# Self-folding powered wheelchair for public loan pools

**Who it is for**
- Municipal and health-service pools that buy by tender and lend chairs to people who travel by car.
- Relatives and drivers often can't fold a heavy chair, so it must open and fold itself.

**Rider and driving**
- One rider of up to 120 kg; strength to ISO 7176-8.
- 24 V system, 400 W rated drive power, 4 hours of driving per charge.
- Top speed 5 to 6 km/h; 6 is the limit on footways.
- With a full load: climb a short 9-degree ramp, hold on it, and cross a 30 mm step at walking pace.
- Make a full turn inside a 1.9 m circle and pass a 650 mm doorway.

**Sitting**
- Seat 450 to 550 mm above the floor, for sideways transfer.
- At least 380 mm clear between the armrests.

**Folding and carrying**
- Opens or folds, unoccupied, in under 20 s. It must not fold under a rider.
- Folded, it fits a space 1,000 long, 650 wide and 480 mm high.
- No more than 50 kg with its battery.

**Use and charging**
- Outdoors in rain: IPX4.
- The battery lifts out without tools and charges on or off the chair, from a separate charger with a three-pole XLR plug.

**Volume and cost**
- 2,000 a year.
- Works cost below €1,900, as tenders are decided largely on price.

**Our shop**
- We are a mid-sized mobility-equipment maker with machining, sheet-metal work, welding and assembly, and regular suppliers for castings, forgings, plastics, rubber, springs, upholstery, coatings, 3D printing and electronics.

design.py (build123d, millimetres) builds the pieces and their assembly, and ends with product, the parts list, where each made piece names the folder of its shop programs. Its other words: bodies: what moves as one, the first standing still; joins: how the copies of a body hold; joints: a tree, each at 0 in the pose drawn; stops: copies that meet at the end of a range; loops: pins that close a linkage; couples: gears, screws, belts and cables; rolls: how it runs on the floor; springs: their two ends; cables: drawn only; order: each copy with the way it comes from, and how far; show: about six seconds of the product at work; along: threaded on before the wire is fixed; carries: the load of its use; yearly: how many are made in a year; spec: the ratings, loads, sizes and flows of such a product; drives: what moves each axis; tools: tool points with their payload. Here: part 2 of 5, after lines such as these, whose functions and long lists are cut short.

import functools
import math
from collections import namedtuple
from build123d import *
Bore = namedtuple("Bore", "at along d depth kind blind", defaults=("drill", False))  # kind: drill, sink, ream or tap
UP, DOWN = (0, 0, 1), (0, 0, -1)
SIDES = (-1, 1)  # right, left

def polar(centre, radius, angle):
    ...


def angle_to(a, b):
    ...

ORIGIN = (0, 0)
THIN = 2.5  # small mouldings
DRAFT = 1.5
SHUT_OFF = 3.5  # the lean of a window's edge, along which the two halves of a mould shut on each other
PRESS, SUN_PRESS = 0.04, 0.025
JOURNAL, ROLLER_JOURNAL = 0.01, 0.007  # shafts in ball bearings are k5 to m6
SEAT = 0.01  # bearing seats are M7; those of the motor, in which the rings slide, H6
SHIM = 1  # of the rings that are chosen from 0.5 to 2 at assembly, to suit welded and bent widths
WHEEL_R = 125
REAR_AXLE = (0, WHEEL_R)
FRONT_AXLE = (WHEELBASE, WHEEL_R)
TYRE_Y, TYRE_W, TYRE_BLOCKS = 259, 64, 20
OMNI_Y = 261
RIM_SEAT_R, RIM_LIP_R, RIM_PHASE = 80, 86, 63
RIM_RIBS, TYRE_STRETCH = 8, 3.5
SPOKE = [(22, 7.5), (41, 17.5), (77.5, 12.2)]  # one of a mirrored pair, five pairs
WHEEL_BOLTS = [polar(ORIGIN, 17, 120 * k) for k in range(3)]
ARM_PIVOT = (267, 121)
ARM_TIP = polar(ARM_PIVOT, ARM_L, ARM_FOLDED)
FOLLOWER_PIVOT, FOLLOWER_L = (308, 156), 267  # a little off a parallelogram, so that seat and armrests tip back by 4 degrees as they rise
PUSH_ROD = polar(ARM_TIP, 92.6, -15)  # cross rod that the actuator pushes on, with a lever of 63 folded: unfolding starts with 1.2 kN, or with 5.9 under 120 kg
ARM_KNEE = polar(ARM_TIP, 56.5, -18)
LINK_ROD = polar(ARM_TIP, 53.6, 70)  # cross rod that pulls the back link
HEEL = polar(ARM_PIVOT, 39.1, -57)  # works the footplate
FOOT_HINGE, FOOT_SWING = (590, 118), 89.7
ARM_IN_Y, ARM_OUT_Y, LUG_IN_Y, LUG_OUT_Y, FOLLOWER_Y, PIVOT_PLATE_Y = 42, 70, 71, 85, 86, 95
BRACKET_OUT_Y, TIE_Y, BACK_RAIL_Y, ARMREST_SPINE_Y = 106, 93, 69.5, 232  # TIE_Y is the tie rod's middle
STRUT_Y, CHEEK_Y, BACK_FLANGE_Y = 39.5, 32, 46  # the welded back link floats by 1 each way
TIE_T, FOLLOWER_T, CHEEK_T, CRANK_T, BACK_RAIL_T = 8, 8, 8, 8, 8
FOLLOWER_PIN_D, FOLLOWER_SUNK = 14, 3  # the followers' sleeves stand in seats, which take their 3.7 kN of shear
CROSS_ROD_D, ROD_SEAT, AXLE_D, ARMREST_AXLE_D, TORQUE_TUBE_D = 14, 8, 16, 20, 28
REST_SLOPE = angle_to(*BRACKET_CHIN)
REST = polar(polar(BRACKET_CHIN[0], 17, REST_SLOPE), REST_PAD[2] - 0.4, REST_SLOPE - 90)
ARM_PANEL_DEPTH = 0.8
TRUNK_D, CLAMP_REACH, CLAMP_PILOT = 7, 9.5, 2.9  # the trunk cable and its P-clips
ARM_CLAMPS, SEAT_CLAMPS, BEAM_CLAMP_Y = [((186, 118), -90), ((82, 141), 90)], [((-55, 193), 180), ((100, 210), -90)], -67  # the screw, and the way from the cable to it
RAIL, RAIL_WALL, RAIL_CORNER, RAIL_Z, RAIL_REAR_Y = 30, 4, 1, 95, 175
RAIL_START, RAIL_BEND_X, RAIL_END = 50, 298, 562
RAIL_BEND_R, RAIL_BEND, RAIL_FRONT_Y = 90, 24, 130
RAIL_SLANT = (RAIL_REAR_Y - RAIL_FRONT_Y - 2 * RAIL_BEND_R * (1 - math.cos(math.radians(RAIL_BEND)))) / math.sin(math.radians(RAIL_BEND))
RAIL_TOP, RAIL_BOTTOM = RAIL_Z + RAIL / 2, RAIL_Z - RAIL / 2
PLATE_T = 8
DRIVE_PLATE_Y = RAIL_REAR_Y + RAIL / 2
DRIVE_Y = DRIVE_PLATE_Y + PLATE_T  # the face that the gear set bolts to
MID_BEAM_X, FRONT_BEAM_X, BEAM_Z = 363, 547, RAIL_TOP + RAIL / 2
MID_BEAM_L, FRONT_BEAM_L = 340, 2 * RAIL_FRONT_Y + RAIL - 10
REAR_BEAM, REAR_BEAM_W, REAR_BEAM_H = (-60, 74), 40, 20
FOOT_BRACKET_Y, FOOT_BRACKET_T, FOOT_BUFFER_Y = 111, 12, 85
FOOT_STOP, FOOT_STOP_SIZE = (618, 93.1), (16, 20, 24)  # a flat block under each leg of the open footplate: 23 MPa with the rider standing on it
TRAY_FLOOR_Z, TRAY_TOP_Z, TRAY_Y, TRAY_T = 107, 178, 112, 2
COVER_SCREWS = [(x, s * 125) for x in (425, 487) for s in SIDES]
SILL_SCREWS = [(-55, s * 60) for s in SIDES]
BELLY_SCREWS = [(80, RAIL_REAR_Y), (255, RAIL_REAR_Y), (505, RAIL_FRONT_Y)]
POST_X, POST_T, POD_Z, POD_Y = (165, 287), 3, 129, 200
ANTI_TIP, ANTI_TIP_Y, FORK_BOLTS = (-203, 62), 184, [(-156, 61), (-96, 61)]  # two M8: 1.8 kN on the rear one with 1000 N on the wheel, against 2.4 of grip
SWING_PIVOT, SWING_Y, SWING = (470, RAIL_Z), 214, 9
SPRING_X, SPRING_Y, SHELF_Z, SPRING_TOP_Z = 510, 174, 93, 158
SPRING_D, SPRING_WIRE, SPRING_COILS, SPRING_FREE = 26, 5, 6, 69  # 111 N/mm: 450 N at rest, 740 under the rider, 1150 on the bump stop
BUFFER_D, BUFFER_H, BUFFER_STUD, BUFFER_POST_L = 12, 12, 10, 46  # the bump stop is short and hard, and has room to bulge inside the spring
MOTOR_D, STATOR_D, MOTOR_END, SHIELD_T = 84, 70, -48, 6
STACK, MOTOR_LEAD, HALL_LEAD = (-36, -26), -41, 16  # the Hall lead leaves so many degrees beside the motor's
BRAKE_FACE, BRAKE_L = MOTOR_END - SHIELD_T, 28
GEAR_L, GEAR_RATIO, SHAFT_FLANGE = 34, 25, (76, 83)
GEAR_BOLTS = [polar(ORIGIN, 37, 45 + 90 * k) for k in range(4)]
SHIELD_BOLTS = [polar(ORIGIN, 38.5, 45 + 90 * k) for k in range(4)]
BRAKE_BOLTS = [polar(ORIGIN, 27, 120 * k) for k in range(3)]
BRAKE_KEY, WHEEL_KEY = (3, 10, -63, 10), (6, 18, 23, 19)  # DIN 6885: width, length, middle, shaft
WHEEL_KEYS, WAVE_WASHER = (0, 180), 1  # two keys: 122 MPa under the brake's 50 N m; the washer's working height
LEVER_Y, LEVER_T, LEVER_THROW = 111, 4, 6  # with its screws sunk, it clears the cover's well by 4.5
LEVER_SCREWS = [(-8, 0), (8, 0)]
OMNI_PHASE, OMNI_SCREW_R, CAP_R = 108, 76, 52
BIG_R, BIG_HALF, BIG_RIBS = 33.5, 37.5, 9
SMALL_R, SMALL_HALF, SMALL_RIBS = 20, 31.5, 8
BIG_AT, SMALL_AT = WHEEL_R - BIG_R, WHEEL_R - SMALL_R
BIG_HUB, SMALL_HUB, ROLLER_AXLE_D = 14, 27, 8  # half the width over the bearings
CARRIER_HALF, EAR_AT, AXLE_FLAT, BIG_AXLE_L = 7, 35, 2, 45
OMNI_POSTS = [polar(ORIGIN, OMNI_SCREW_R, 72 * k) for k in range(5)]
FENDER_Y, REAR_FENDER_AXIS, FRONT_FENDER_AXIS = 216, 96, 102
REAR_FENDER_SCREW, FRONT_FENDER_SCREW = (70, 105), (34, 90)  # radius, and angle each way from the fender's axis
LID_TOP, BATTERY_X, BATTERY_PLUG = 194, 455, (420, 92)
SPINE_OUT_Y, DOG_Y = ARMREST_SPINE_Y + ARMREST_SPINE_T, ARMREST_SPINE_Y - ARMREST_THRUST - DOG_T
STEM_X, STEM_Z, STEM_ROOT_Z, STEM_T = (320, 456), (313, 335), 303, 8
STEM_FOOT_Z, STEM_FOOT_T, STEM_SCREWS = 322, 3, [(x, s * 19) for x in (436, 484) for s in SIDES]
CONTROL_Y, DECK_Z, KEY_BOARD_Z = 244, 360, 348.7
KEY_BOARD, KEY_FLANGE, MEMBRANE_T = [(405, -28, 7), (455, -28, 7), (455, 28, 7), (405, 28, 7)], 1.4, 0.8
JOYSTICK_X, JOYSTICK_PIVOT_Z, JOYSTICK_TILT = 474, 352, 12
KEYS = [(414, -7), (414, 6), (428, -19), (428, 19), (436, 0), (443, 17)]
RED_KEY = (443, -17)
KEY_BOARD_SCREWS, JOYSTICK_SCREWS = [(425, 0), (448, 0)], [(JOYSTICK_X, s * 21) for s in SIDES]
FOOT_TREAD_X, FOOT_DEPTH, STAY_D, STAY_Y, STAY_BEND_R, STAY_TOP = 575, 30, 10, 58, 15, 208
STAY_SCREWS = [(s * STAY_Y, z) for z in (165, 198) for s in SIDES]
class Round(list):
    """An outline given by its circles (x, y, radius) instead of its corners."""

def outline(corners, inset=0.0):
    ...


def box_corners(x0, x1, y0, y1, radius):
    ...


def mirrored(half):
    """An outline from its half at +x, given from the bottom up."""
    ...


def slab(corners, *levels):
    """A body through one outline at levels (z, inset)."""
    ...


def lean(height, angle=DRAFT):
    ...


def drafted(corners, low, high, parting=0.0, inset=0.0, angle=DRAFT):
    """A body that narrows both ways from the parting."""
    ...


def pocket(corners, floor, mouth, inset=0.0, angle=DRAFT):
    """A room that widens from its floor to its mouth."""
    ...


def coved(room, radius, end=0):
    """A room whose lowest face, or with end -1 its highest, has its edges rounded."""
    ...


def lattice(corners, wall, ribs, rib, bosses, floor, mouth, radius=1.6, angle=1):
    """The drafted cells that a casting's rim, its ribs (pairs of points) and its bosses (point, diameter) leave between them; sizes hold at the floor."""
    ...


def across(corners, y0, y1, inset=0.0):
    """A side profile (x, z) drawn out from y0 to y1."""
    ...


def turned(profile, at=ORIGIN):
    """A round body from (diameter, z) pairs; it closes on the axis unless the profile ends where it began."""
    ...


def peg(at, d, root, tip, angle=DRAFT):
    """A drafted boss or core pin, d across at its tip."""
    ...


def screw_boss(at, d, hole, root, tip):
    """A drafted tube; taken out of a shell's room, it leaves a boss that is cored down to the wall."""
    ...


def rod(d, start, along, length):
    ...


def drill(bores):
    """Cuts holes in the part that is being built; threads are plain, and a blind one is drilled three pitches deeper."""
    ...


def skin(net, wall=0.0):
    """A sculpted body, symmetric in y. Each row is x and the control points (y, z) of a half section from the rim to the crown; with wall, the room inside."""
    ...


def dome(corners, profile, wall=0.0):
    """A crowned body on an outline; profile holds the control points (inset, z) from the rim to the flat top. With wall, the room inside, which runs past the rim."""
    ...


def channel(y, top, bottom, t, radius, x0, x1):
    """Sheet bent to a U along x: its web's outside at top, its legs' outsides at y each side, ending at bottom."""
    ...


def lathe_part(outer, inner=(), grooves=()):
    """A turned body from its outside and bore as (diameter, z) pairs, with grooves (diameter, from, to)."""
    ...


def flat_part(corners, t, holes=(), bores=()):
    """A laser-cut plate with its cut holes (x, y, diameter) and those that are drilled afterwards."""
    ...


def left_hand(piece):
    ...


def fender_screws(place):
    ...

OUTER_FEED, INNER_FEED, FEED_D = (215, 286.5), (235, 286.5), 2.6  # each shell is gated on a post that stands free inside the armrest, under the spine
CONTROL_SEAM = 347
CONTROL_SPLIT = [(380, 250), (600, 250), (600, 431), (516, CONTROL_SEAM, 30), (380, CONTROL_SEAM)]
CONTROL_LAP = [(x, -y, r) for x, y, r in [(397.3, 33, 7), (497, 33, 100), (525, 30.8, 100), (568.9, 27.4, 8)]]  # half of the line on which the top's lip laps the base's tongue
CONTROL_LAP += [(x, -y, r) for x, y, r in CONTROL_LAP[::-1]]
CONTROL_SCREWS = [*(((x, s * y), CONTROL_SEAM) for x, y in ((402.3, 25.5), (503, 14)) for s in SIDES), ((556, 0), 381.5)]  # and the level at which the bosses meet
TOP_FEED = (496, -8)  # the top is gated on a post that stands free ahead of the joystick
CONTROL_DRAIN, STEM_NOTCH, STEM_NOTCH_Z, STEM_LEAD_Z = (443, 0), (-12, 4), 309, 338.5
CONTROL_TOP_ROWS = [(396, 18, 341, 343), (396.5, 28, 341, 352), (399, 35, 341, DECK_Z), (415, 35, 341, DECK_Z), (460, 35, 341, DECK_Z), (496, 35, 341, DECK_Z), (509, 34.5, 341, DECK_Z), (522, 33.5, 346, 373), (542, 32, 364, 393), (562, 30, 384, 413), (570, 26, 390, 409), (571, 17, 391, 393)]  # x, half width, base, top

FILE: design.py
CONTROL_BASE_ROWS = [(391, 18, 356, 354), (394, 28, 356, 349), (400, 35, 356, 340), (424, 35, 356, 302), (460, 35, 356, 301), (496, 35, 358, 311), (509, 34.5, 362, 317), (522, 33.5, 370, 325), (542, 32, 385, 343), (562, 30, 404, 368), (570, 26, 412, 386), (571, 17, 413, 411)]


def control_net(rows, way):
    return [(x, (w, way * base), (w - 0.03 * abs(top - base), way * (base + 0.5 * (top - base))), (w - (0.12 if way > 0 else 0.16) * abs(top - base), way * top), (0.6 * w, way * top), (0.2 * w, way * top)) for x, w, base, top in rows]


@functools.cache
def control_top_body(wall=0.0):
    return skin(control_net(CONTROL_TOP_ROWS, 1), wall)


@functools.cache
def control_base_body(wall=0.0):
    return skin(control_net(CONTROL_BASE_ROWS, -1), wall).rotate(Axis.X, 180)


def control_top_windows():
    keys = [peg(at, 10.4, DECK_Z + 1, DECK_Z - THIN - 1) for at in KEYS + [RED_KEY]]
    return keys + [peg((JOYSTICK_X, 0), 28, DECK_Z + 1, DECK_Z - THIN - 1), pocket(box_corners(522, 548, -16, 16, 2), 360, 410)]


def control_lap(inset, height):
    """What lies inside the lap's line, up to a height over the seam."""
    return slab(CONTROL_LAP, (CONTROL_SEAM - 10, inset), (420, inset)) & across(CONTROL_SPLIT, -50, 50, -height)


def make_control_top():
    """The deck for keys and joystick, rising to the screen."""
    bosses = [(at, KEY_BOARD_Z + 1.6) for at in KEY_BOARD_SCREWS] + [(at, 350) for at in JOYSTICK_SCREWS] + CONTROL_SCREWS
    posts = [peg(at, 5.6, z + 30, z, 0.6) for at, z in bosses] + [peg(TOP_FEED, FEED_D, DECK_Z, CONTROL_SEAM, 0.6)]
    with BuildPart() as top:
        add(control_top_body())
        add([room.cut(*posts) for room in (across(CONTROL_SPLIT, -50, 50), control_lap(0, 2.4), control_top_body(THIN))], mode=Mode.SUBTRACT)
        add(turned([(45, DECK_Z - 0.5), (43.5, DECK_Z + 1.5), (39.5, DECK_Z + 1.5), (38.5, DECK_Z - 0.5), (45, DECK_Z - 0.5)], (JOYSTICK_X, 0)))
        add(control_top_windows() + [peg(at, 2.2, z - 1, z + 8.3, 0.6) for at, z in bosses], mode=Mode.SUBTRACT)
    return top.part


def control_base_wells():
    return [peg(at, 6.2, 300, z - THIN, 0.6) for at, z in CONTROL_SCREWS]


def control_notch(lift=0.0):
    return pocket(box_corners(385, 423, *STEM_NOTCH, 1), STEM_NOTCH_Z - lift, 360, -lift, SHUT_OFF)


def make_control_base():
    """Its tongue stands inside the top's lip, so that water runs past the seam; a drain lies at its lowest point."""
    with BuildPart() as base:
        add(control_base_body() & across(CONTROL_SPLIT, -50, 50))
        add(control_base_body(THIN).cut(*(screw_boss(at, 8.5, 3.5, 290, STEM_FOOT_Z) for at in STEM_SCREWS), *(peg(at, 10, 300, z, 0.6) for at, z in CONTROL_SCREWS)), mode=Mode.SUBTRACT)
        add(control_lap(0.1, 2).cut(control_lap(1.1, 3), across(CONTROL_SPLIT, -60, 60, 0.3)))
        add(control_base_wells() + [peg(at, 3.2, z - 4, z + 1) for at, z in CONTROL_SCREWS] + [control_notch(), peg(CONTROL_DRAIN, 3, 310, 298)], mode=Mode.SUBTRACT)
    return base.part


GROMMET = [(392.5, 351), (421, 306), (423.3, 306), (423.3, 315), (400.5, 351)]


def make_stem_grommet():
    """Stretched onto the stem, it fills the base's notch and grips the bus lead; the top's rim presses on it."""
    y, (low, top) = CONTROL_Y - SPINE_OUT_Y, STEM_Z
    rear, front = GROMMET[0][0], GROMMET[2][0] + 1
    side = lambda k, z: (STEM_NOTCH[k] + SIDES[k] * (0.9 + lean(z - STEM_NOTCH_Z, SHUT_OFF)), z, 0.8)
    wedge = [side(k, z) for k, z in ((0, STEM_NOTCH_Z - 0.8), (1, STEM_NOTCH_Z - 0.8), (1, CONTROL_SEAM + 0.4), (0, CONTROL_SEAM + 0.4))]
    with BuildPart() as grommet:
        add(across(GROMMET, -20, 20))
        add(Plane.YZ * drafted(wedge, rear, front, rear, angle=0.6), mode=Mode.INTERSECT)
        add([Plane.YZ * pocket(box_corners(y - STEM_T, y, low, top, 0.6), front, rear, 0.45, 0.6), Plane.YZ * peg((y - STEM_T / 2, STEM_LEAD_Z), 2.6, rear, 412, 0.6)], mode=Mode.SUBTRACT)
    return grommet.part


def make_key():
    """A silicone key; its flange keeps it under the deck."""
    with BuildPart() as key:
        add(turned([(11.6, 0), (11.8, KEY_FLANGE), (10, KEY_FLANGE), (9.7, 6.5)]))
        fillet(key.edges().sort_by(Axis.Z)[-1], 1.2)
    return key.part


KEY_Z, MEMBRANE_RIM = DECK_Z - THIN - KEY_FLANGE, 1.8
MEMBRANE = [(406, -27, 14), (455, -27, 7), (455, 27, 7), (406, 27, 14)]


def make_key_membrane():
    """Lies between keys and switches; the board presses its rim against the deck, and it grips the two bosses."""
    low, high, middle = KEY_BOARD_Z + 1.6, DECK_Z - THIN + 0.3, KEY_Z - MEMBRANE_T
    with BuildPart() as membrane:
        add(drafted(MEMBRANE, low, high, middle, angle=1))
        add([pocket(MEMBRANE, KEY_Z, high + 1, MEMBRANE_RIM, 1), pocket(MEMBRANE, middle, low - 1, MEMBRANE_RIM, 1)], mode=Mode.SUBTRACT)
        add([peg(at, 5.4, high, low, 1) for at in KEY_BOARD_SCREWS], mode=Mode.SUBTRACT)
    return membrane.part


KNOB = box_corners(-20, 20, -25, 25, 11)


def make_knob():
    with BuildPart() as knob:
        add(dome(KNOB, [(0, 0), (0.3, 9), (2, 17), (8, 19), (15, 19.5)]))
        add(slab(KNOB, (0, 0), (-5, 3)))
        add(turned([(20, -5), (15, -12)]))
        add(peg(ORIGIN, 7.6, -13, 8, 0.5), mode=Mode.SUBTRACT)
    return knob.part


# ---------------------------------------------------------------- footplate, with x across the chair, y up and z toward its underside

FOOTPLATE = mirrored([(109, 60, 4), (109, 160, 14), (166, 200, 34), (166, 368, 62)])
FOOT_CROWN = [(0, FOOT_DEPTH), (0.4, 20), (3, 6), (11, 0.6), (18, 0)]
FOOT_NOTCH = mirrored([(130, 40, 4), (130, 103, 4), (43, 103, 4), (43, 150, 6)])
FOOT_RIB, FOOT_WALL, FOOT_COVE = 2.6, 3.5, 1
FOOT_CELLS = mirrored([(43, 150, 6), (43, 103, 4), (113, 103, 4), (113, 157, 10), (170, 197, 38), (170, 372, 66)])  # round the notch, and just outside the rim
FOOT_RIBS = [((46, 105), (46, 366)), ((90, 105), (90, 364)), ((164, 214), (0, 314)), ((142, 350), (46, 286)), ((46, 286), (0, 205)), ((0, 205), (46, 160)), ((98, 105), (98, 160)), ((46, 146), (107, 146))]  # the last two make a pad for the stop
FOOT_RIB_SIDE = [(100, 0), (370, 0), (370, 14), (200, FOOT_DEPTH - 2), (170, FOOT_DEPTH + 1), (100, FOOT_DEPTH + 1)]
FOOT_PIN_BORES = [Bore((s * 112, FOOT_HINGE[1], FOOT_HINGE[0] - FOOT_TREAD_X), (-s, 0, 0), 12.2, 72) for s in SIDES]


def foot_ribs():
    """What the rounded cells leave of a block that tapers toward the tip."""
    ribs = [((s * a[0], a[1]), (s * b[0], b[1])) for a, b in FOOT_RIBS for s in SIDES] + [((0, 313), (0, 366))]
    cells = lattice(FOOT_CELLS, FOOT_WALL + 0.4, ribs, FOOT_RIB, [], FOOT_WALL + 0.1, FOOT_DEPTH + 2, FOOT_COVE + 0.1, 0.6)
    return Solid.extrude(Plane.YZ.offset(-175) * outline(FOOT_RIB_SIDE), (350, 0, 0)).cut(*(coved(cell, FOOT_COVE) for cell in cells))


def make_footplate(blank=False):
    with BuildPart() as plate:
        add(dome(FOOTPLATE, FOOT_CROWN).cut(slab(FOOT_NOTCH, (-2, -0.4), (FOOT_DEPTH + 2, 0))))
        add(dome(FOOTPLATE, FOOT_CROWN, FOOT_WALL).cut(foot_ribs(), *(peg(at, 9, -1, FOOT_DEPTH, 0.6) for at in STAY_SCREWS)), mode=Mode.SUBTRACT)
        add([peg(at, 3.2, FOOT_DEPTH + 1, 4, 0.6) for at in STAY_SCREWS], mode=Mode.SUBTRACT)
        add([coved(pocket(box_corners(x - 2, x + 2, 215, 345, 1.9), 0.8, -1, angle=10), 0.7, -1) for x in (-120, -84, -66, -30, -12, 12, 30, 66, 84, 120)], mode=Mode.SUBTRACT)  # tread grooves
        drill([] if blank else FOOT_PIN_BORES)
    return plate.part


# ---------------------------------------------------------------- welded aluminium frame

RAIL_BORES = [Bore((x, y, RAIL_TOP), DOWN, 3.7, RAIL) for x, y in BELLY_SCREWS] + [Bore((SWING_PIVOT[0], RAIL_FRONT_Y + RAIL / 2, RAIL_Z), (0, -1, 0), 16, RAIL, "ream")]


def make_side_rail(blank=False):
    """The left rail; turned over, it is the right one."""
    start = Vector(RAIL_START, RAIL_REAR_Y, RAIL_Z)
    with BuildPart() as rail:
        with BuildLine() as path:
            edge = Line(start, (RAIL_BEND_X, RAIL_REAR_Y, RAIL_Z))
            slant = Vector(*polar(ORIGIN, 1, -RAIL_BEND))
            sag, run = RAIL_BEND_R * (1 - slant.X), -RAIL_BEND_R * slant.Y
            edge = TangentArc(edge @ 1, edge @ 1 + Vector(run, -sag), tangent=(1, 0, 0))
            edge = Line(edge @ 1, edge @ 1 + slant * RAIL_SLANT)
            edge = TangentArc(edge @ 1, edge @ 1 + Vector(run, -sag), tangent=slant)
            Line(edge @ 1, (RAIL_END, RAIL_FRONT_Y, RAIL_Z))
        with BuildSketch(Plane(start, x_dir=(0, 1, 0), z_dir=(1, 0, 0))):
            RectangleRounded(RAIL, RAIL, RAIL_CORNER)
            Rectangle(RAIL - 2 * RAIL_WALL, RAIL - 2 * RAIL_WALL, mode=Mode.SUBTRACT)
        sweep(path=path.line)
        drill([] if blank else RAIL_BORES)
    return rail.part


def box_tube(w, h, length, bores=()):
    with BuildPart() as tube:
        with BuildSketch(Plane.XZ):
            RectangleRounded(w, h, RAIL_CORNER)
            Rectangle(w - 2 * RAIL_WALL, h - 2 * RAIL_WALL, mode=Mode.SUBTRACT)
        extrude(amount=length / 2, both=True)
        drill(bores)
    return tube.part


REAR_BEAM_BORES = [Bore((x - REAR_BEAM[0], y, REAR_BEAM_H / 2), DOWN, 4.5, REAR_BEAM_H) for x, y in SILL_SCREWS]


MID_BEAM_BORES = [Bore((0, BEAM_CLAMP_Y, -RAIL / 2), UP, CLAMP_PILOT, RAIL_WALL + 1)]
FRONT_BEAM_BORES = [Bore((RAIL / 2, 0, 0), (-1, 0, 0), 10, RAIL, "tap")]


def make_mid_beam():
    return box_tube(RAIL, RAIL, MID_BEAM_L, MID_BEAM_BORES)


def make_front_beam():
    return box_tube(RAIL, RAIL, FRONT_BEAM_L, FRONT_BEAM_BORES)


def make_rear_beam():
    return box_tube(REAR_BEAM_W, REAR_BEAM_H, 2 * DRIVE_PLATE_Y, REAR_BEAM_BORES)


def through(at, d, t, kind="drill"):
    return Bore((*at, t), DOWN, d, t, kind)


def on_axle(points, angle=0.0):
    return [polar(REAR_AXLE, math.hypot(*p), angle_to(ORIGIN, p) + angle) for p in points]


DRIVE_PLATE = [(-168, 50, 5), (-84, 50, 8), (-70, 58, 8), (-30, 58, 8), (20, 76, 20), (112, 76, 5), (112, 115, 8), (44, 164, 16), (-44, 164, 16), (-80, 110, 16), (-80, 83, 8), (-104, 83, 20), (-126, 72, 20), (-168, 72, 5)]  # the tail deepens to the crossbeam: 80 MPa beside the weld
DRIVE_PLATE_BORES = [through(at, 5, PLATE_T, "tap") for at in on_axle(fender_screws(REAR_FENDER_SCREW), REAR_FENDER_AXIS - 90)] + [through(at, 5.5, PLATE_T) for at in on_axle(GEAR_BOLTS)] + [through(at, 8.5, PLATE_T) for at in FORK_BOLTS]


def make_drive_plate(blank=False):
    return flat_part(DRIVE_PLATE, PLATE_T, [(*REAR_AXLE, 50.4)], [] if blank else DRIVE_PLATE_BORES)


MID_BEAM_FACE, BEAM_TOP = MID_BEAM_X - RAIL / 2, RAIL_TOP + RAIL
PIVOT_PLATE = [(250, 104, 15), (MID_BEAM_X + 12, 100, 3), (MID_BEAM_X + 12, RAIL_TOP - 0.3), (MID_BEAM_FACE, RAIL_TOP - 0.3), (MID_BEAM_FACE, BEAM_TOP), (MID_BEAM_X + 12, BEAM_TOP), (MID_BEAM_X + 12, 154, 6), (345, 174, 20), (286, 174, 10), *((*polar(REST, u, REST_SLOPE), 2) for u in (13, -13))]
PIVOT_PLATE_BORES = [through(ARM_PIVOT, AXLE_D + 0.05, PLATE_T, "ream"), through(FOLLOWER_PIVOT, 16, PLATE_T, "ream")]


def make_pivot_plate(blank=False):
    return flat_part(PIVOT_PLATE, PLATE_T, bores=[] if blank else PIVOT_PLATE_BORES)


FOOT_BRACKET = [(RAIL_END, RAIL_BOTTOM + 2), (596, RAIL_BOTTOM + 2, 10), (606, 68, 4), (622, 66, 4), (631, 78, 6), (631, 106, 10), (600, BEAM_TOP - 2, 16), (RAIL_END, BEAM_TOP - 2)]
FOOT_BRACKET_BORES = [through(FOOT_HINGE, 12, FOOT_BRACKET_T, "ream")]


def make_foot_bracket(blank=False):
    """Welded to the crossbeam's face and the rail's end."""
    return flat_part(FOOT_BRACKET, FOOT_BRACKET_T, bores=[] if blank else FOOT_BRACKET_BORES)


def make_foot_stop():
    with BuildPart() as stop:
        with BuildSketch():
            Rectangle(*FOOT_STOP_SIZE[:2])
        extrude(amount=FOOT_STOP_SIZE[2])
    return stop.part


def make_pod_post():
    return flat_part(box_corners(-10, 10, RAIL_BOTTOM + 6, POD_Z + 13, 3), POST_T, [(0, POD_Z, 10)])


SPRING_BRACKET_T, SPRING_BRACKET_R, SHELF_T, REBOUND_PAD = 6, 9, 9, 8  # until the pad goes in, the arm hangs low enough to pass under the free spring
SPRING_BRACKET_BORES = [Bore((SPRING_Y - RAIL_FRONT_Y - RAIL / 2, 0, SPRING_TOP_Z + SPRING_BRACKET_T), DOWN, 6.6, SPRING_BRACKET_T)]


def make_spring_bracket(blank=False):
    """A C with x outboard: the spring bears on its upper leg, the rebound pad lies on its lower one."""
    low, high = SHELF_Z - SHELF_T - REBOUND_PAD - SPRING_BRACKET_T, SPRING_TOP_Z + SPRING_BRACKET_T
    with BuildPart() as bracket:
        add(channel((high - low) / 2, 0, 46, SPRING_BRACKET_T, SPRING_BRACKET_R, -20, 20).moved(Plane((0, 0, (high + low) / 2), x_dir=(0, 1, 0), z_dir=(1, 0, 0)).location))
        drill([] if blank else SPRING_BRACKET_BORES)
    return bracket.part


def make_gusset():
    """Backs the spring bracket's web and upper leg; x runs outboard from the rail's side."""
    top = SPRING_TOP_Z + SPRING_BRACKET_T
    return flat_part([(-27, RAIL_TOP), (0, RAIL_TOP), (0, top, SPRING_BRACKET_R + SPRING_BRACKET_T), (43, top), (43, top + 7, 2), (2, top + 16, 14), (-16, top - 4, 20)], SPRING_BRACKET_T)


TRAY_X = (MID_BEAM_X + RAIL / 2, FRONT_BEAM_X - RAIL / 2)
SOCKET_SCREWS = [(BATTERY_PLUG[0] + s * 25, BATTERY_PLUG[1]) for s in SIDES]
TRAY_BORES = [Bore((*at, TRAY_TOP_Z), DOWN, 3.4, TRAY_T) for at in COVER_SCREWS] + [Bore((*at, TRAY_FLOOR_Z), DOWN, 3.4, TRAY_T, "sink") for at in SOCKET_SCREWS]


def make_battery_tray(blank=False):
    """A hat section between the crossbeams; its brims carry the cover."""
    y, z, t = TRAY_Y, TRAY_FLOOR_Z, TRAY_T
    half = [(y + t, z - t, 2 * t), (y + t, TRAY_TOP_Z - t, t), (136, TRAY_TOP_Z - t), (136, TRAY_TOP_Z), (y, TRAY_TOP_Z, 2 * t), (y, z, t)]
    with BuildPart() as tray:
        with BuildSketch(Plane.YZ.offset(TRAY_X[0])):
            add(outline(half + [(-c[0], *c[1:]) for c in half[::-1]]))
        extrude(amount=TRAY_X[1] - TRAY_X[0])
        add(slab(box_corners(BATTERY_PLUG[0] - 18, BATTERY_PLUG[0] + 18, BATTERY_PLUG[1] - 7, BATTERY_PLUG[1] + 7, 1), (z - 3, 0), (z + 1, 0)), mode=Mode.SUBTRACT)
        drill([] if blank else TRAY_BORES)
    return tray.part


FORK_T, FORK_HALF, FORK_TOP, FORK_WEB_END = 3, 17, 78, -128


def make_anti_tip_fork():
    x, z = ANTI_TIP
    with BuildPart() as fork:
        add(channel(FORK_HALF, FORK_TOP, 50, FORK_T, FORK_T, x - 11, -84))
        add([across([(x0, 72), (x1, 72), (x1, 90), (x0, 90)], -20, 20) for x0, x1 in ((x - 20, x + 32), (FORK_WEB_END, -80))], mode=Mode.SUBTRACT)
        add([across(corner, -20, 20) for corner in ([(x - 12, 49), (x - 3, 49), (x - 12, 58)], [(x - 12, 67), (x - 6, 73), (x - 12, 73)])], mode=Mode.SUBTRACT)
        add([rod(d, (px, -20, pz), (0, 1, 0), 40) for (px, pz), d in [(ANTI_TIP, 6.2), *((at, 8.5) for at in FORK_BOLTS)]], mode=Mode.SUBTRACT)
    return fork.part


# ---------------------------------------------------------------- rear drive, with z outboard along the axle

MOTOR_LEADS = [(0, 6, 8.5), (-HALL_LEAD, 3, 5)]  # angle, cable, hole
MOTOR_HOUSING = [(MOTOR_D - 1, MOTOR_END), (MOTOR_D, MOTOR_END + 0.5), (MOTOR_D, -PLATE_T), (50, -PLATE_T), (50, 1.5), (49, 2)]
MOTOR_HOUSING_BORE = [(71, MOTOR_END), (STATOR_D + 0.05, MOTOR_END + 0.5), (STATOR_D + 0.05, STACK[1]), (66, STACK[1]), (66, -19), (25, -19), (24 + SEAT, -18.5), (24 + SEAT, -13), (21, -13), (21, 2)]
MOTOR_HOUSING_BORES = [Bore((*at, -PLATE_T), DOWN, 5, 12, "tap", True) for at in GEAR_BOLTS] + [Bore((*at, MOTOR_END), UP, 4, 8, "tap", True) for at in SHIELD_BOLTS] + [Bore((*polar(ORIGIN, MOTOR_D / 2, angle), MOTOR_LEAD), (*polar(ORIGIN, -1, angle), 0), d, 9) for angle, _, d in MOTOR_LEADS]
SHIELD = [(MOTOR_D - 1, BRAKE_FACE), (MOTOR_D, BRAKE_FACE + 0.5), (MOTOR_D, MOTOR_END), (STATOR_D, MOTOR_END), (STATOR_D, MOTOR_END + 1.5), (STATOR_D - 1, MOTOR_END + 2), (31, MOTOR_END + 2), (31, -42.5), (30, -42)]
SHIELD_BORE = [(21, BRAKE_FACE), (21, MOTOR_END - WAVE_WASHER), (24 + SEAT, MOTOR_END - WAVE_WASHER), (24 + SEAT, -42.5), (25, -42)]
SHIELD_BORES = [Bore((*at, BRAKE_FACE), UP, 4.5, SHIELD_T + 2) for at in SHIELD_BOLTS] + [Bore((*at, BRAKE_FACE), UP, 4, SHIELD_T + 2, "tap") for at in BRAKE_BOLTS]

ROTOR_SHAFT = [(9, -72), (10, -71.5), (10, -54), (11, -54), (12 + JOURNAL, -53.5), (12 + JOURNAL, -42), (14, -42), (15 + PRESS, -41), (15 + PRESS, -19), (12 + JOURNAL, -19), (12 + JOURNAL, -12.5), (11, -12), (11, 3), (8 + SUN_PRESS, 3), (8 + SUN_PRESS, 11), (7, 12)]
ROTOR_HUB = [(39, STACK[0] - 1), (39.97, STACK[0] - 0.5), (39.97, STACK[1]), (43, STACK[1]), (43, STACK[1] + 2)]
ROTOR_HUB_BORE = [(16, STACK[0] - 1), (15, STACK[0] - 0.5), (15, STACK[1] + 1.5), (16, STACK[1] + 2)]
OUTPUT_HOUSING = [(55, GEAR_L - 2), (55.95, GEAR_L - 1.5), (55.95, GEAR_L), (MOTOR_D, GEAR_L), (MOTOR_D, GEAR_L + 7.5), (MOTOR_D - 1, GEAR_L + 8), (52, GEAR_L + 8), (52, 72.5), (51, 73)]
OUTPUT_HOUSING_BORE = [(43, GEAR_L - 2), (42 - SEAT, GEAR_L - 1.5), (42 - SEAT, 47), (37, 47), (37, 53), (42 - SEAT, 53), (42 - SEAT, 72.5), (43, 73)]
OUTPUT_HOUSING_BORES = [Bore((*at, GEAR_L + 8), DOWN, 5.5, 8) for at in GEAR_BOLTS]
WHEEL_SHAFT = [(WHEEL_KEY[3] - 0.6, 12.8), (WHEEL_KEY[3], 13.1), (WHEEL_KEY[3], 31), (20 + JOURNAL, 31.5), (20 + JOURNAL, 65), (24, 65), (25, 66), (25, SHAFT_FLANGE[0]), (46, SHAFT_FLANGE[0]), (46, SHAFT_FLANGE[1]), (15.9, SHAFT_FLANGE[1]), (15.9, 85.5), (15, 86)]
WHEEL_SHAFT_GROOVE = [(19, 33.7, 35)]
WHEEL_SHAFT_BORES = [Bore((*at, SHAFT_FLANGE[1]), DOWN, 6, 7, "tap") for at in WHEEL_BOLTS]


def drilled(body, bores):
    with BuildPart() as part:
        add(body)
        drill(bores)
    return part.part


def key_depth(key):
    return 0.6 * key[0]


def keyed(shaft, key, angles=(0,)):
    width, length, middle, d = key
    with BuildPart() as part:
        add(shaft)
        for angle in angles:
            with BuildSketch(Plane((*polar(ORIGIN, d / 2 - key_depth(key), angle), middle), x_dir=UP, z_dir=(*polar(ORIGIN, 1, angle), 0))):
                SlotOverall(length, width)
            extrude(amount=width, mode=Mode.SUBTRACT)
    return part.part


def make_motor_housing():
    return drilled(lathe_part(MOTOR_HOUSING, MOTOR_HOUSING_BORE), MOTOR_HOUSING_BORES)


def make_end_shield():
    """Steel, as the brake's disc runs on it."""
    return drilled(lathe_part(SHIELD, SHIELD_BORE), SHIELD_BORES)


def make_rotor_shaft():
    return keyed(lathe_part(ROTOR_SHAFT), BRAKE_KEY)


def make_rotor_hub():
    return lathe_part(ROTOR_HUB, ROTOR_HUB_BORE)


def make_output_housing():
    return drilled(lathe_part(OUTPUT_HOUSING, OUTPUT_HOUSING_BORE), OUTPUT_HOUSING_BORES)


def make_wheel_shaft():
    return drilled(keyed(lathe_part(WHEEL_SHAFT, grooves=WHEEL_SHAFT_GROOVE), WHEEL_KEY, WHEEL_KEYS), WHEEL_SHAFT_BORES)


LEVER = [(14, -10, 6), (14, 10, 6), (-14, 10, 10), (-100, -17, 14), (-106, -54, 4), (-138, -54, 2), (-138, -64, 2), (-95, -64, 10), (-91, -27, 5), (-14, -10, 10)]
GRIP_AT = (-118, -59)
LEVER_BORES = [Bore((*at, z), way, 4.5, LEVER_T, "sink") for at in LEVER_SCREWS for z, way in ((LEVER_T, DOWN), (0, UP))]


def make_brake_lever(blank=False):
    """Countersunk on both faces, so that it serves either side."""
    return flat_part(LEVER, LEVER_T, bores=[] if blank else LEVER_BORES)


def make_lever_grip():
    """Pushed onto the lever's tip; z runs along the tip."""
    with BuildPart() as grip:
        add(drafted(box_corners(-4.5, 4.5, -8, 8, 2.5), 0, 23, 0, angle=1))
        fillet(grip.edges().group_by(Axis.Z)[-1], 1.5)
        add(pocket(box_corners(-LEVER_T / 2, LEVER_T / 2, -5, 5, 0.6), 20, -1, 0.2, 0.55), mode=Mode.SUBTRACT)
    return grip.part


RIM_HEEL, RIM_BACK, RIM_PARTING = 31, 76, 85  # from DRIVE_Y


def spoke_outline(angle, side):
    points = [Vector(u, side * v).rotate(Axis.Z, angle) for u, v in SPOKE]
    a, b = (points[1] - points[0]).normalized(), (points[2] - points[1]).normalized()
    offs = [Vector(-a.Y, a.X), Vector(-a.Y - b.Y, a.X + b.X) / (1 + a.dot(b)), Vector(-b.Y, b.X)]
    right, left = [p - o * 2.5 for p, o in zip(points, offs)], [p + o * 2.5 for p, o in zip(points, offs)]
    return [(p.X, p.Y, 1.2) for p in right + left[::-1]]


def rim_ribs(start=RIM_SEAT_R - 1):
    """They lie in slots of the tyre and drive it."""
    top = RIM_SEAT_R + 3.5
    foot = 2 + lean(top - start, 28)
    rib = slab([(start, -foot), (top, -2, 1), (top, 2, 1), (start, foot)], (RIM_HEEL + 3, 0), (RIM_PARTING, 0))
    return [rib.rotate(Axis.Z, 360 / RIM_RIBS * (k + 0.5)) for k in range(RIM_RIBS)]


def make_rim():
    """Five pairs of cranked spokes; the tyre lies between two flanges."""
    face = SHAFT_FLANGE[1]
    with BuildPart() as rim:
        seat = 2 * RIM_SEAT_R
        add(turned([(2 * RIM_LIP_R - 1.5, RIM_HEEL), (2 * RIM_LIP_R, RIM_HEEL + 1.5), (2 * RIM_LIP_R - 1.5, RIM_HEEL + 3), (seat, RIM_HEEL + 4), (seat, RIM_PARTING - 1), (2 * RIM_LIP_R, RIM_PARTING), (2 * RIM_LIP_R - 0.3, 89), (2 * RIM_LIP_R - 3, 90.5), (seat + 1, 90.5), (seat - 8.6, 87), (seat - 9, RIM_PARTING), (seat - 6.4, RIM_HEEL), (2 * RIM_LIP_R - 1.5, RIM_HEEL)]))
        add(rim_ribs())
        add(turned([(55.4, RIM_BACK), (56, RIM_PARTING), (55.6, 89), (53, 90)]))
        add([drafted(spoke_outline(72 * k, s), RIM_BACK + 0.5, 89.5, RIM_PARTING, angle=3) for k in range(5) for s in SIDES])
        add(turned([(47.6, RIM_BACK - 1), (47, face), (16.1, face), (16, 86.5), (0, 86.5)]), mode=Mode.SUBTRACT)
        add([turned([(6.8, face - 1), (6.6, 87.5), (11.5, 87.5), (11.8, 91)], at) for at in WHEEL_BOLTS], mode=Mode.SUBTRACT)
    return rim.part


def tyre():
    """Solid polyurethane, with staggered shoulder blocks; it is stretched over the rim's inner flange."""
    half, lip, heel = TYRE_W / 2, RIM_PARTING + DRIVE_Y - TYRE_Y, RIM_HEEL + 3 + DRIVE_Y - TYRE_Y
    with BuildPart() as part:
        with BuildSketch(Plane.XZ):
            with BuildLine():
                Polyline((RIM_LIP_R + 4, -half + 2), (RIM_LIP_R + 0.3, 3 - half), (RIM_LIP_R + 0.3, heel), (RIM_SEAT_R - TYRE_STRETCH, heel), (RIM_SEAT_R - TYRE_STRETCH, lip), (RIM_LIP_R + 0.3, lip), (RIM_LIP_R + 0.3, half - 3), (RIM_LIP_R + 4, half - 2))
                for s in SIDES:
                    ThreePointArc((RIM_LIP_R + 4, s * (half - 2)), (103, s * half), (117, s * (half - 4)))
                ThreePointArc((117, half - 4), (WHEEL_R, 0), (117, 4 - half))
            make_face()
        revolve(axis=Axis.Z)
        add([turned([(198, s * (half - 0.8)), (202, s * (half - 0.8)), (202, s * (half + 1)), (198, s * (half + 1)), (198, s * (half - 0.8))]) for s in SIDES], mode=Mode.SUBTRACT)  # a ring on each wall
        add([rib.moved(Pos(Z=DRIVE_Y - TYRE_Y)) for rib in rim_ribs(RIM_SEAT_R - TYRE_STRETCH - 1)], mode=Mode.SUBTRACT)
        crust = Wire([Edge.make_three_point_arc((105, 0, -38), (WHEEL_R - 3.5, 0, 0), (105, 0, 38)), *Wire.make_polygon([(105, 0, 38), (135, 0, 38), (135, 0, -38), (105, 0, -38)], close=False).edges()])
        crust = Solid.revolve(Face(crust), 60, Axis.Z).rotate(Axis.Z, -30)
        groove = [(-21, -1), (-17.5, -1), (-17.5, 10), (5, 14), (2, 36), (-2, 36), (0.6, 16.8), (-21, 13)]
        grooves = {s: Solid.extrude(Plane.YZ.offset(100) * outline([(u, s * v) for u, v in groove[::s]]), (28, 0, 0)) & crust for s in SIDES}
        add([grooves[s].rotate(Axis.Z, 360 / TYRE_BLOCKS * (k + (s > 0) / 2)) for s in SIDES for k in range(TYRE_BLOCKS)], mode=Mode.SUBTRACT)
    return part.part


# ---------------------------------------------------------------- front suspension

SWING_PARTING = -3
SWING_DEPTH = RAIL_FRONT_Y + RAIL / 2 + 2.1 - SWING_Y
SWING_FENDER = [polar(FRONT_AXLE, FRONT_FENDER_SCREW[0], FRONT_FENDER_AXIS + s * FRONT_FENDER_SCREW[1]) for s in SIDES]
SWING_ARM = Round([(*SWING_PIVOT, 16), (490, 74, -8), (SPRING_X + 12, SHELF_Z - 1, 10), (*FRONT_AXLE, 15)])
SWING_NOSE = Round([(*FRONT_AXLE, 12), (*SWING_FENDER[0], 7.5)])
SWING_BORES = [Bore((*SWING_PIVOT, 0), DOWN, 23, -SWING_DEPTH, "ream"), Bore((*FRONT_AXLE, 0), DOWN, 16, 24, "ream")] + [Bore((*at, 0), DOWN, 5, depth, "tap") for at, depth in zip(SWING_FENDER, (10, 18))]


def boss(at, d, low, high, parting=0.0, angle=DRAFT):
    """A boss that is d across at the parting."""
    return turned([(d - 2 * lean(z - parting, angle), z) for z in sorted({low, high, min(max(parting, low), high)})], at)


def cored(at, d, low, high, parting=0.0):
    """A cored hole that leaves stock for a drill or reamer of d."""
    wide = max(abs(low - parting), abs(high - parting))
    return turned([(d - 0.8 - 2 * lean(wide - abs(z - parting), 1), z) for z in sorted({low - 0.1, high + 0.1, min(max(parting, low), high)})], at)


def make_right_swing_arm(blank=False):
    shelf = box_corners(SWING_PIVOT[0] + 12, SPRING_X + 15, SHELF_Z - SHELF_T - 0.3, SHELF_Z + 0.25, 1.5)
    with BuildPart() as arm:
        add([drafted(SWING_ARM, -18, 0, SWING_PARTING), drafted(SWING_NOSE, -10, 0, SWING_PARTING)])
        add([boss(SWING_PIVOT, 33, SWING_DEPTH, 0, SWING_PARTING, 1), boss(FRONT_AXLE, 28, -24, -1, SWING_PARTING)])
        add(drafted(shelf, SPRING_Y - 14 - SWING_Y, -2, SWING_PARTING, angle=0.6))
        add([cored(SWING_PIVOT, 21.6, SWING_DEPTH, 0, SWING_PARTING), cored(FRONT_AXLE, 14.6, -24, 0, SWING_PARTING)], mode=Mode.SUBTRACT)
        drill([] if blank else SWING_BORES)
    return arm.part


def make_left_swing_arm(blank=False):
    return left_hand(make_right_swing_arm(blank))


SWING_JOURNAL = SWING_Y + 1.7 - RAIL_FRONT_Y - RAIL / 2
SWING_PIN = [(15, 0.5 - RAIL), (15.97, 1 - RAIL), (15.97, 0), (19, 0), (20, 0.5), (20, SWING_JOURNAL), (26, SWING_JOURNAL), (26, SWING_JOURNAL + 2.5), (25, SWING_JOURNAL + 3)]
SWING_PIN_TAP = Bore((0, 0, 0.5 - RAIL), UP, 8, 17, "tap", True)
OMNI_SEAT = SWING_Y - OMNI_Y
STUB_AXLE = [(15, OMNI_SEAT - 23.5), (15.97, OMNI_SEAT - 23), (15.97, OMNI_SEAT), (22, OMNI_SEAT), (22, -24), (17, -24), (17, 16.5), (16, 17)]
STUB_AXLE_TAP, STUB_AXLE_GROOVE = Bore((0, 0, OMNI_SEAT - 23.5), UP, 8, 17, "tap", True), [(16.2, 14, 15.1)]


def make_swing_pin():
    return drilled(lathe_part(SWING_PIN), [SWING_PIN_TAP])


def make_stub_axle():
    return drilled(lathe_part(STUB_AXLE, grooves=STUB_AXLE_GROOVE), [STUB_AXLE_TAP])


def make_spring():
    return ring(SPRING_D - 2 * SPRING_WIRE, SPRING_D, 0, SPRING_TOP_Z - SHELF_Z)


BUFFER_POST = [(13, -BUFFER_POST_L), (14, 0.5 - BUFFER_POST_L), (14, -9), (15, -8), (15, -0.5), (14, 0)]
BUFFER_POST_TAPS = [Bore((0, 0, 0), DOWN, 6, 12, "tap", True), Bore((0, 0, -BUFFER_POST_L), UP, 4, BUFFER_STUD + 1, "tap", True)]
BUFFER_POST_HOLE = Bore((7, 0, -25), (-1, 0, 0), 3, 14)  # for a pin between the coils, which holds it while its screw is tightened


def make_bump_stop_post():
    """Hangs from the spring bracket, centres the spring and carries the bump stop."""
    return drilled(lathe_part(BUFFER_POST), [*BUFFER_POST_TAPS, BUFFER_POST_HOLE])


# ---------------------------------------------------------------- omni wheel, with z outboard from its middle

STAR = Round([c for k in range(5) for c in ((*polar(ORIGIN, OMNI_SCREW_R, 72 * k), 5.5), (*polar(ORIGIN, 76.5, 72 * k + 16), -15), (*polar(ORIGIN, 76.5, 72 * k + 56), -15))])
HUB_BORE = [(36, -24), (35 - SEAT, -23.5), (35 - SEAT, -14), (31, -14), (31, 4), (35 - SEAT, 4), (35 - SEAT, 13.5), (36, 14)]
HUB_CORE = [(34.2, -24), (33.8, -14.4), (30, -14.4), (30.6, 4.4), (33.8, 4.4), (34.2, 14)]
HUB_PARTING = -19
HUB_BORES = [Bore((*at, -CARRIER_HALF), DOWN, 5, 21 - CARRIER_HALF, "tap") for at in OMNI_POSTS]


def make_omni_hub(blank=False):
    rib = [(18, -1.8, 1), (OMNI_SCREW_R - 2, -1.8, 1), (OMNI_SCREW_R - 2, 1.8, 1), (18, 1.8, 1)]
    with BuildPart() as hub:
        add(drafted(STAR, -21, -17, HUB_PARTING))
        add([boss(ORIGIN, 43, -24, 14, HUB_PARTING), *(boss(at, 10, -20, -CARRIER_HALF, HUB_PARTING) for at in OMNI_POSTS)])
        add([drafted(rib, -18, -CARRIER_HALF - 2, -18).rotate(Axis.Z, 72 * k) for k in range(5)])
        if blank:
            add(turned(HUB_CORE), mode=Mode.SUBTRACT)
        else:
            add(turned(HUB_BORE), mode=Mode.SUBTRACT)
            drill(HUB_BORES)
    return hub.part


CAP_RECESS = [(20, -5.5, 1.5), (27, -11, 1.5), (58, -12, 1.5), (58, 12, 1.5), (27, 11, 1.5), (20, 5.5, 1.5)]
CAP_PLATE, CAP_TOP, CAP_SEAT_D, CAP_BEAD_W = (19, 22), 31, 60, 14


def cap_dome(wall=0.0):
    bowl = turned([(2 * (CAP_R - wall), CAP_PLATE[1] - bool(wall)), (2 * (CAP_R - wall) - 0.2, 26.5 - wall / 2), (2 * (CAP_R - wall) - 5, 28.5 - wall), (50, CAP_TOP - wall)])
    return bowl.cut(*(slab(CAP_RECESS, (25.5 - wall, 2.5 - wall), (33, -1.5 - wall)).rotate(Axis.Z, 72 * k) for k in range(5)))


def cap_holes():
    return [peg(at, 5.3, CARRIER_HALF - 1, 23, 0.6) for at in OMNI_POSTS]


def make_omni_plate():
    """The five-pointed plate that clamps the rollers' carriers to the hub; the circlip is reached through it."""
    with BuildPart() as plate:
        add(drafted(STAR, *CAP_PLATE, CAP_PLATE[0]))
        add([boss(at, 10, CARRIER_HALF, 21, CAP_PLATE[0]) for at in OMNI_POSTS])
        add(turned([(2 * (CAP_R + u), CAP_PLATE[1] + rise) for u, rise in ((2, 0), (2.6, 2.5), (4.1, 2.5), (4.5, 0), (2, 0))]))  # a bezel, which leaves a groove round the cap
        add([peg(ORIGIN, CAP_SEAT_D, CAP_PLATE[1] + 1, CAP_PLATE[0], 3), *cap_holes()], mode=Mode.SUBTRACT)
    return plate.part


def make_omni_cap():
    """The dome with five recesses; four beads on its skirt snap behind the plate."""
    d, (back, face) = CAP_SEAT_D - 0.1, CAP_PLATE
    skirt = turned([(d - 0.8, back - 3), (d - 0.1, back), (d, face), (d + 1.2, face), (d + 1.5, CAP_TOP), (d - 3.3, CAP_TOP), (d - 2.9, back - 3), (d - 0.8, back - 3)])
    bead = turned([(d - 2, back - 3), (d - 0.8, back - 3), (d + 1, back - 0.8), (d + 1, back - 0.1), (d - 2, back - 0.1), (d - 2, back - 3)]) & Solid.make_box(d, CAP_BEAD_W, face, Plane((0, -CAP_BEAD_W / 2, 0)))
    with BuildPart() as cap:
        add(cap_dome())
        add(cap_dome(THIN), mode=Mode.SUBTRACT)
        add(skirt & cap_dome(THIN / 2).fuse(turned([(d + 4, back - 4), (d + 4, face + 0.5)])))
        with PolarLocations(0, 4):
            add(bead)
    return cap.part


def by_small(a, b):
    """From a small roller's axis (a along it, b outward) to the frame of the large one beside it (x outward, y along its axle)."""
    return polar(polar(ORIGIN, SMALL_AT + b, 36), a, -54)


EAR = (SMALL_HALF + 0.7, SMALL_HALF + 6.6)
CARRIER = [(*by_small(-5, -34), 4.9), (*by_small(4.6, -34), 4), (*by_small(6.4, -26.7), 2.2), (*by_small(25, -25.4), 6), (BIG_AT - 6.5, BIG_HUB + 1, 1.5), (BIG_AT + 6.5, BIG_HUB + 1, 1.5), (*by_small(EAR[1], -9), 4), (*by_small(EAR[1], -AXLE_FLAT), 0.8), (*by_small(EAR[0], -AXLE_FLAT), 0.8), (*by_small(EAR[0], -17.2), 0.8), (*by_small(18, -19.7), 30), (*by_small(6, -20.9), 4), (*by_small(-5, -24), 4.9)]
CARRIER_BORES = [Bore((BIG_AT, BIG_HUB + 1, 0), (0, 1, 0), ROLLER_AXLE_D, BIG_AXLE_L / 2 + 0.5 - (BIG_HUB + 1), "ream", True), Bore((*by_small(EAR_AT, -AXLE_FLAT), 0), (*polar(ORIGIN, -1, 36), 0), 3, 5, "tap", True)]


def make_roller_carrier(blank=False):
    """Reaches into a large roller's cup and holds one end of both rollers; the eyes of two neighbours lap on one screw."""
    lap = [by_small(-8, -40), by_small(7.6, -40), by_small(7.6, -15), by_small(-8, -15)]
    with BuildPart() as carrier:
        add(drafted(CARRIER, -CARRIER_HALF, CARRIER_HALF, angle=1))
        add([slab([(*c, 1) for c in lap], (-CARRIER_HALF - 1, -0.2), (0, 0)), peg(by_small(0, OMNI_SCREW_R - SMALL_AT), 5.2, CARRIER_HALF + 1, 0)], mode=Mode.SUBTRACT)
        drill([] if blank else CARRIER_BORES)
    return carrier.part


def tread_profile(r, half, ribs, band, depth):
    """A barrel that lies on the wheel's circle, with V grooves between its ribs, as (diameter, z)."""
    d = lambda z, less=0: (2 * (math.sqrt(WHEEL_R**2 - z * z) - WHEEL_R + r - less), z)
    grooves = [band - half + k * (2 * (half - band)) / (ribs - 2) for k in range(ribs - 1)]
    return [d(-half), *(p for z in grooves for p in (d(z - 1.9), d(z - 0.6, depth), d(z + 0.6, depth), d(z + 1.9))), d(half)]


def both_ends(half):
    return [(d, -z) for d, z in half[::-1] if z] + half


BIG_CORE_D, BIG_CORE_HALF, SMALL_CORE_D = 52, 24, 27
BIG_CUP = [(BIG_CORE_D, 0), (BIG_CORE_D - 0.5, BIG_CORE_HALF), (46.5, BIG_CORE_HALF), (48, 31), (50.5, BIG_HALF)]
SMALL_CUP = [(SMALL_CORE_D, 0), (SMALL_CORE_D - 0.6, SMALL_HALF)]


def make_large_tread():
    return lathe_part(tread_profile(BIG_R, BIG_HALF, BIG_RIBS, 9.5, 3), both_ends(BIG_CUP))


def make_small_tread():
    return lathe_part(tread_profile(SMALL_R, SMALL_HALF, SMALL_RIBS, 7, 2.6), both_ends(SMALL_CUP))


ROLLER_SEAT, SEAT_STOCK = 21.95, 0.5  # the bearing seats are reamed after moulding
BIG_SEATS, SMALL_SEATS = ([Bore((0, 0, s * hub), (0, 0, -s), ROLLER_SEAT, 7, "ream", True) for s in SIDES] for hub in (BIG_HUB, SMALL_HUB))


def make_large_core(blank=False):
    """A hub for two 608 bearings, a web and a drum."""
    seat = ROLLER_SEAT - SEAT_STOCK
    with BuildPart() as core:
        add(turned([*BIG_CUP[:3], (45.6, 1.7), (28.6, 1.7), (28, BIG_HUB), (seat + 0.15, BIG_HUB), (seat, BIG_HUB - 7), (19.2, BIG_HUB - 7.8), (19, 0), (BIG_CORE_D, 0)]))
        with PolarLocations(18.5, 6):
            add(drafted(box_corners(-5, 5, -1.1, 1.1, 0.8), 0, BIG_HUB - 2, angle=0.6))
        mirror(about=Plane.XY)
        drill([] if blank else BIG_SEATS)
    return core.part


def make_small_core(blank=False):
    """A sleeve for two 608 bearings."""
    seat = ROLLER_SEAT - SEAT_STOCK
    with BuildPart() as core:
        add(turned([*SMALL_CUP, (22.8, SMALL_HALF), (22.6, SMALL_HUB), (seat + 0.15, SMALL_HUB), (seat, SMALL_HUB - 7), (20.2, SMALL_HUB - 7), (19.7, 0), (SMALL_CORE_D, 0)]))
        mirror(about=Plane.XY)
        drill([] if blank else SMALL_SEATS)
    return core.part


SMALL_AXLE_HALF = 37.8
SMALL_AXLE = both_ends([(ROLLER_AXLE_D + ROLLER_JOURNAL, SMALL_AXLE_HALF - 0.4), (ROLLER_AXLE_D - 0.8, SMALL_AXLE_HALF)])
SMALL_AXLE_BORES = [Bore((AXLE_FLAT, 0, s * EAR_AT), (-1, 0, 0), 3.2, 2 * AXLE_FLAT) for s in SIDES]


def make_small_axle():
    with BuildPart() as axle:
        add(turned(SMALL_AXLE))
        with Locations(*[(sx * (AXLE_FLAT + 2), 0, sz * (SMALL_HALF + 5)) for sx in SIDES for sz in SIDES]):
            Box(4, 10, 10, mode=Mode.SUBTRACT)
        drill(SMALL_AXLE_BORES)
    return axle.part


# ---------------------------------------------------------------- fold linkage

ARM_PARTING_Y = ARM_OUT_Y - 2
ARM_IN, ARM_OUT, ARM_HUB = ARM_IN_Y - ARM_PARTING_Y, ARM_OUT_Y - ARM_PARTING_Y, PIVOT_PLATE_Y - 1.2 - SHIM - ARM_PARTING_Y
FOLD_ARM = Round([(*ARM_TIP, 10.5), (*ARM_KNEE, 12), (*PUSH_ROD, 12.5), (214, 80, -24), (*HEEL, 9), (*ARM_PIVOT, 16), (74, 176, -22), (*LINK_ROD, 12.5)])
ARM_PANEL = [(74, 128, 3), (104, 128, 6), (114, 109, 3), (240, 109, 3), (248, 133, 3), (74, 148, 3)]
ARM_FACET = [(104, ARM_IN - 1), (222, ARM_IN - 1), (214, ARM_OUT - 8), (124, ARM_OUT - 8)]  # sunk in the face that looks back when the chair is open
SHOULDER_SUNK = 14  # so that the shoulder takes the bending, and not the thread's neck
ARM_BOSSES = [(ARM_PIVOT, 29), (ARM_TIP, 18), (HEEL, 15), (PUSH_ROD, 23), (LINK_ROD, 23)]
ARM_TRUSS = [(32, 151), (50, 113), (66, 152), PUSH_ROD, (110, 148), *((x, 106 if k % 2 else 152 - (x - 70) / 12) for k, x in enumerate(range(134, 239, 26), 1)), (252, 95)]
ARM_RIBS = [*zip(ARM_TRUSS, ARM_TRUSS[1:]), (ARM_TIP, (56, 163)), (ARM_PIVOT, (262, 92))]
FOLD_ARM_BORES = [Bore((*ARM_PIVOT, ARM_HUB), DOWN, 18, ARM_HUB - ARM_IN, "ream"), Bore((*ARM_TIP, ARM_OUT), DOWN, 8, ARM_OUT - ARM_IN, "tap"), Bore((*ARM_TIP, ARM_OUT), DOWN, 10, SHOULDER_SUNK, "ream", True), Bore((*HEEL, ARM_IN), UP, 6, ARM_OUT - ARM_IN, "tap")] + [Bore((*at, ARM_OUT - ARM_PANEL_DEPTH), DOWN, CLAMP_PILOT, 5) for at, _ in ARM_CLAMPS]
ROD_SEAT_BORES = [Bore((*at, ARM_IN), UP, CROSS_ROD_D + 0.05, ROD_SEAT) for at in (PUSH_ROD, LINK_ROD)]
ROD_SCREW_SEAT = ARM_IN + ROD_SEAT + 8


def arm_rod_wells():
    return [turned([(8.5, ARM_IN + ROD_SEAT - 0.5), (8.8, ROD_SCREW_SEAT), (14, ROD_SCREW_SEAT), (14.8, ARM_OUT + 1)], at) for at in (PUSH_ROD, LINK_ROD)]


def make_right_fold_arm(blank=False):
    """A web with a sunk panel outside, lattice ribs inside, a lobe for the back link and a heel for the footplate."""
    with BuildPart() as arm:
        add(drafted(FOLD_ARM, ARM_IN, ARM_OUT, angle=1))
        add(lattice(FOLD_ARM, 4.6, ARM_RIBS, 3.2, ARM_BOSSES, -2 - ARM_PANEL_DEPTH, ARM_IN - 1), mode=Mode.SUBTRACT)
        add(pocket(ARM_PANEL, ARM_OUT - ARM_PANEL_DEPTH, ARM_OUT + 1, angle=30), mode=Mode.SUBTRACT)
        add(across(ARM_FACET, 90, 122).cut(drafted(FOLD_ARM, ARM_IN - 2, 0, inset=ARM_PANEL_DEPTH, angle=1)), mode=Mode.SUBTRACT)
        add(boss(ARM_PIVOT, 29, 0, ARM_HUB))
        add([cored(ARM_PIVOT, 18, ARM_IN, ARM_HUB), cored(ARM_TIP, 6.8, ARM_IN, ARM_OUT), cored(HEEL, 5, ARM_IN, ARM_OUT), *arm_rod_wells()], mode=Mode.SUBTRACT)
        add([peg(at, CROSS_ROD_D - 1.5, ARM_IN - 1, ARM_IN + ROD_SEAT - 0.5) for at in (PUSH_ROD, LINK_ROD)], mode=Mode.SUBTRACT)
        drill([] if blank else FOLD_ARM_BORES + ROD_SEAT_BORES)
    return arm.part


def make_left_fold_arm(blank=False):
    return left_hand(make_right_fold_arm(blank))


CROSS_ROD_HALF = ARM_IN_Y + ROD_SEAT
CROSS_ROD = both_ends([(CROSS_ROD_D, CROSS_ROD_HALF - 0.5), (CROSS_ROD_D - 1, CROSS_ROD_HALF)])
CROSS_ROD_TAPS = [Bore((0, 0, s * CROSS_ROD_HALF), (0, 0, -s), 8, 15, "tap", True) for s in SIDES]
ROD_SPACER, AXLE_SPACER = (15, 18, ARM_IN_Y - 10.4), (17, 20, BACK_FLANGE_Y + SHIM - 11.7)  # bore, outside, length
HINGE_SPACER, RAIL_SPACER = ((d + 1, d + 4, BACK_RAIL_Y - BACK_FLANGE_Y) for d in (AXLE_D, ARMREST_AXLE_D))


def make_cross_rod():
    return drilled(lathe_part(CROSS_ROD), CROSS_ROD_TAPS)


def make_rod_spacer():
    return ring(ROD_SPACER[0], ROD_SPACER[1], 0, ROD_SPACER[2])


def make_axle_spacer():
    return ring(AXLE_SPACER[0], AXLE_SPACER[1], 0, AXLE_SPACER[2])


def make_hinge_spacer():
    return ring(HINGE_SPACER[0], HINGE_SPACER[1], 0, HINGE_SPACER[2])


def make_rail_spacer():
    return ring(RAIL_SPACER[0], RAIL_SPACER[1], 0, RAIL_SPACER[2])


FOLLOWER = Round([(0, 0, 11.5), (40, -50, -41), (FOLLOWER_L - 40, -50, -41), (FOLLOWER_L, 0, 11.5), (FOLLOWER_L - 40, 50, -41), (40, 50, -41)])
FOLLOWER_BORES = [through(ORIGIN, 8.5, FOLLOWER_T), through((FOLLOWER_L, 0), 16, FOLLOWER_T, "ream")]
FOLLOWER_SEAT = Bore((0, 0, FOLLOWER_T), DOWN, FOLLOWER_PIN_D, FOLLOWER_SUNK)


def collar(d, length, flange, bore):
    """The outside and bore of a flanged sleeve that a screw draws tight as a pivot."""
    return [(d - 0.6, 0), (d, 0.3), (d, length), (flange, length), (flange, length + 2)], [(bore, 0), (bore, length + 2)]


FOLLOWER_SLEEVE = collar(FOLLOWER_PIN_D - 0.02, FOLLOWER_SUNK + FOLLOWER_T + 1.4, 20, 8.5)


def make_follower_sleeve():
    return lathe_part(*FOLLOWER_SLEEVE)


def make_follower(blank=False):
    return flat_part(FOLLOWER, FOLLOWER_T, bores=[] if blank else [*FOLLOWER_BORES, FOLLOWER_SEAT])


BRACKET_PARTING_Y = LUG_OUT_Y - 2.5
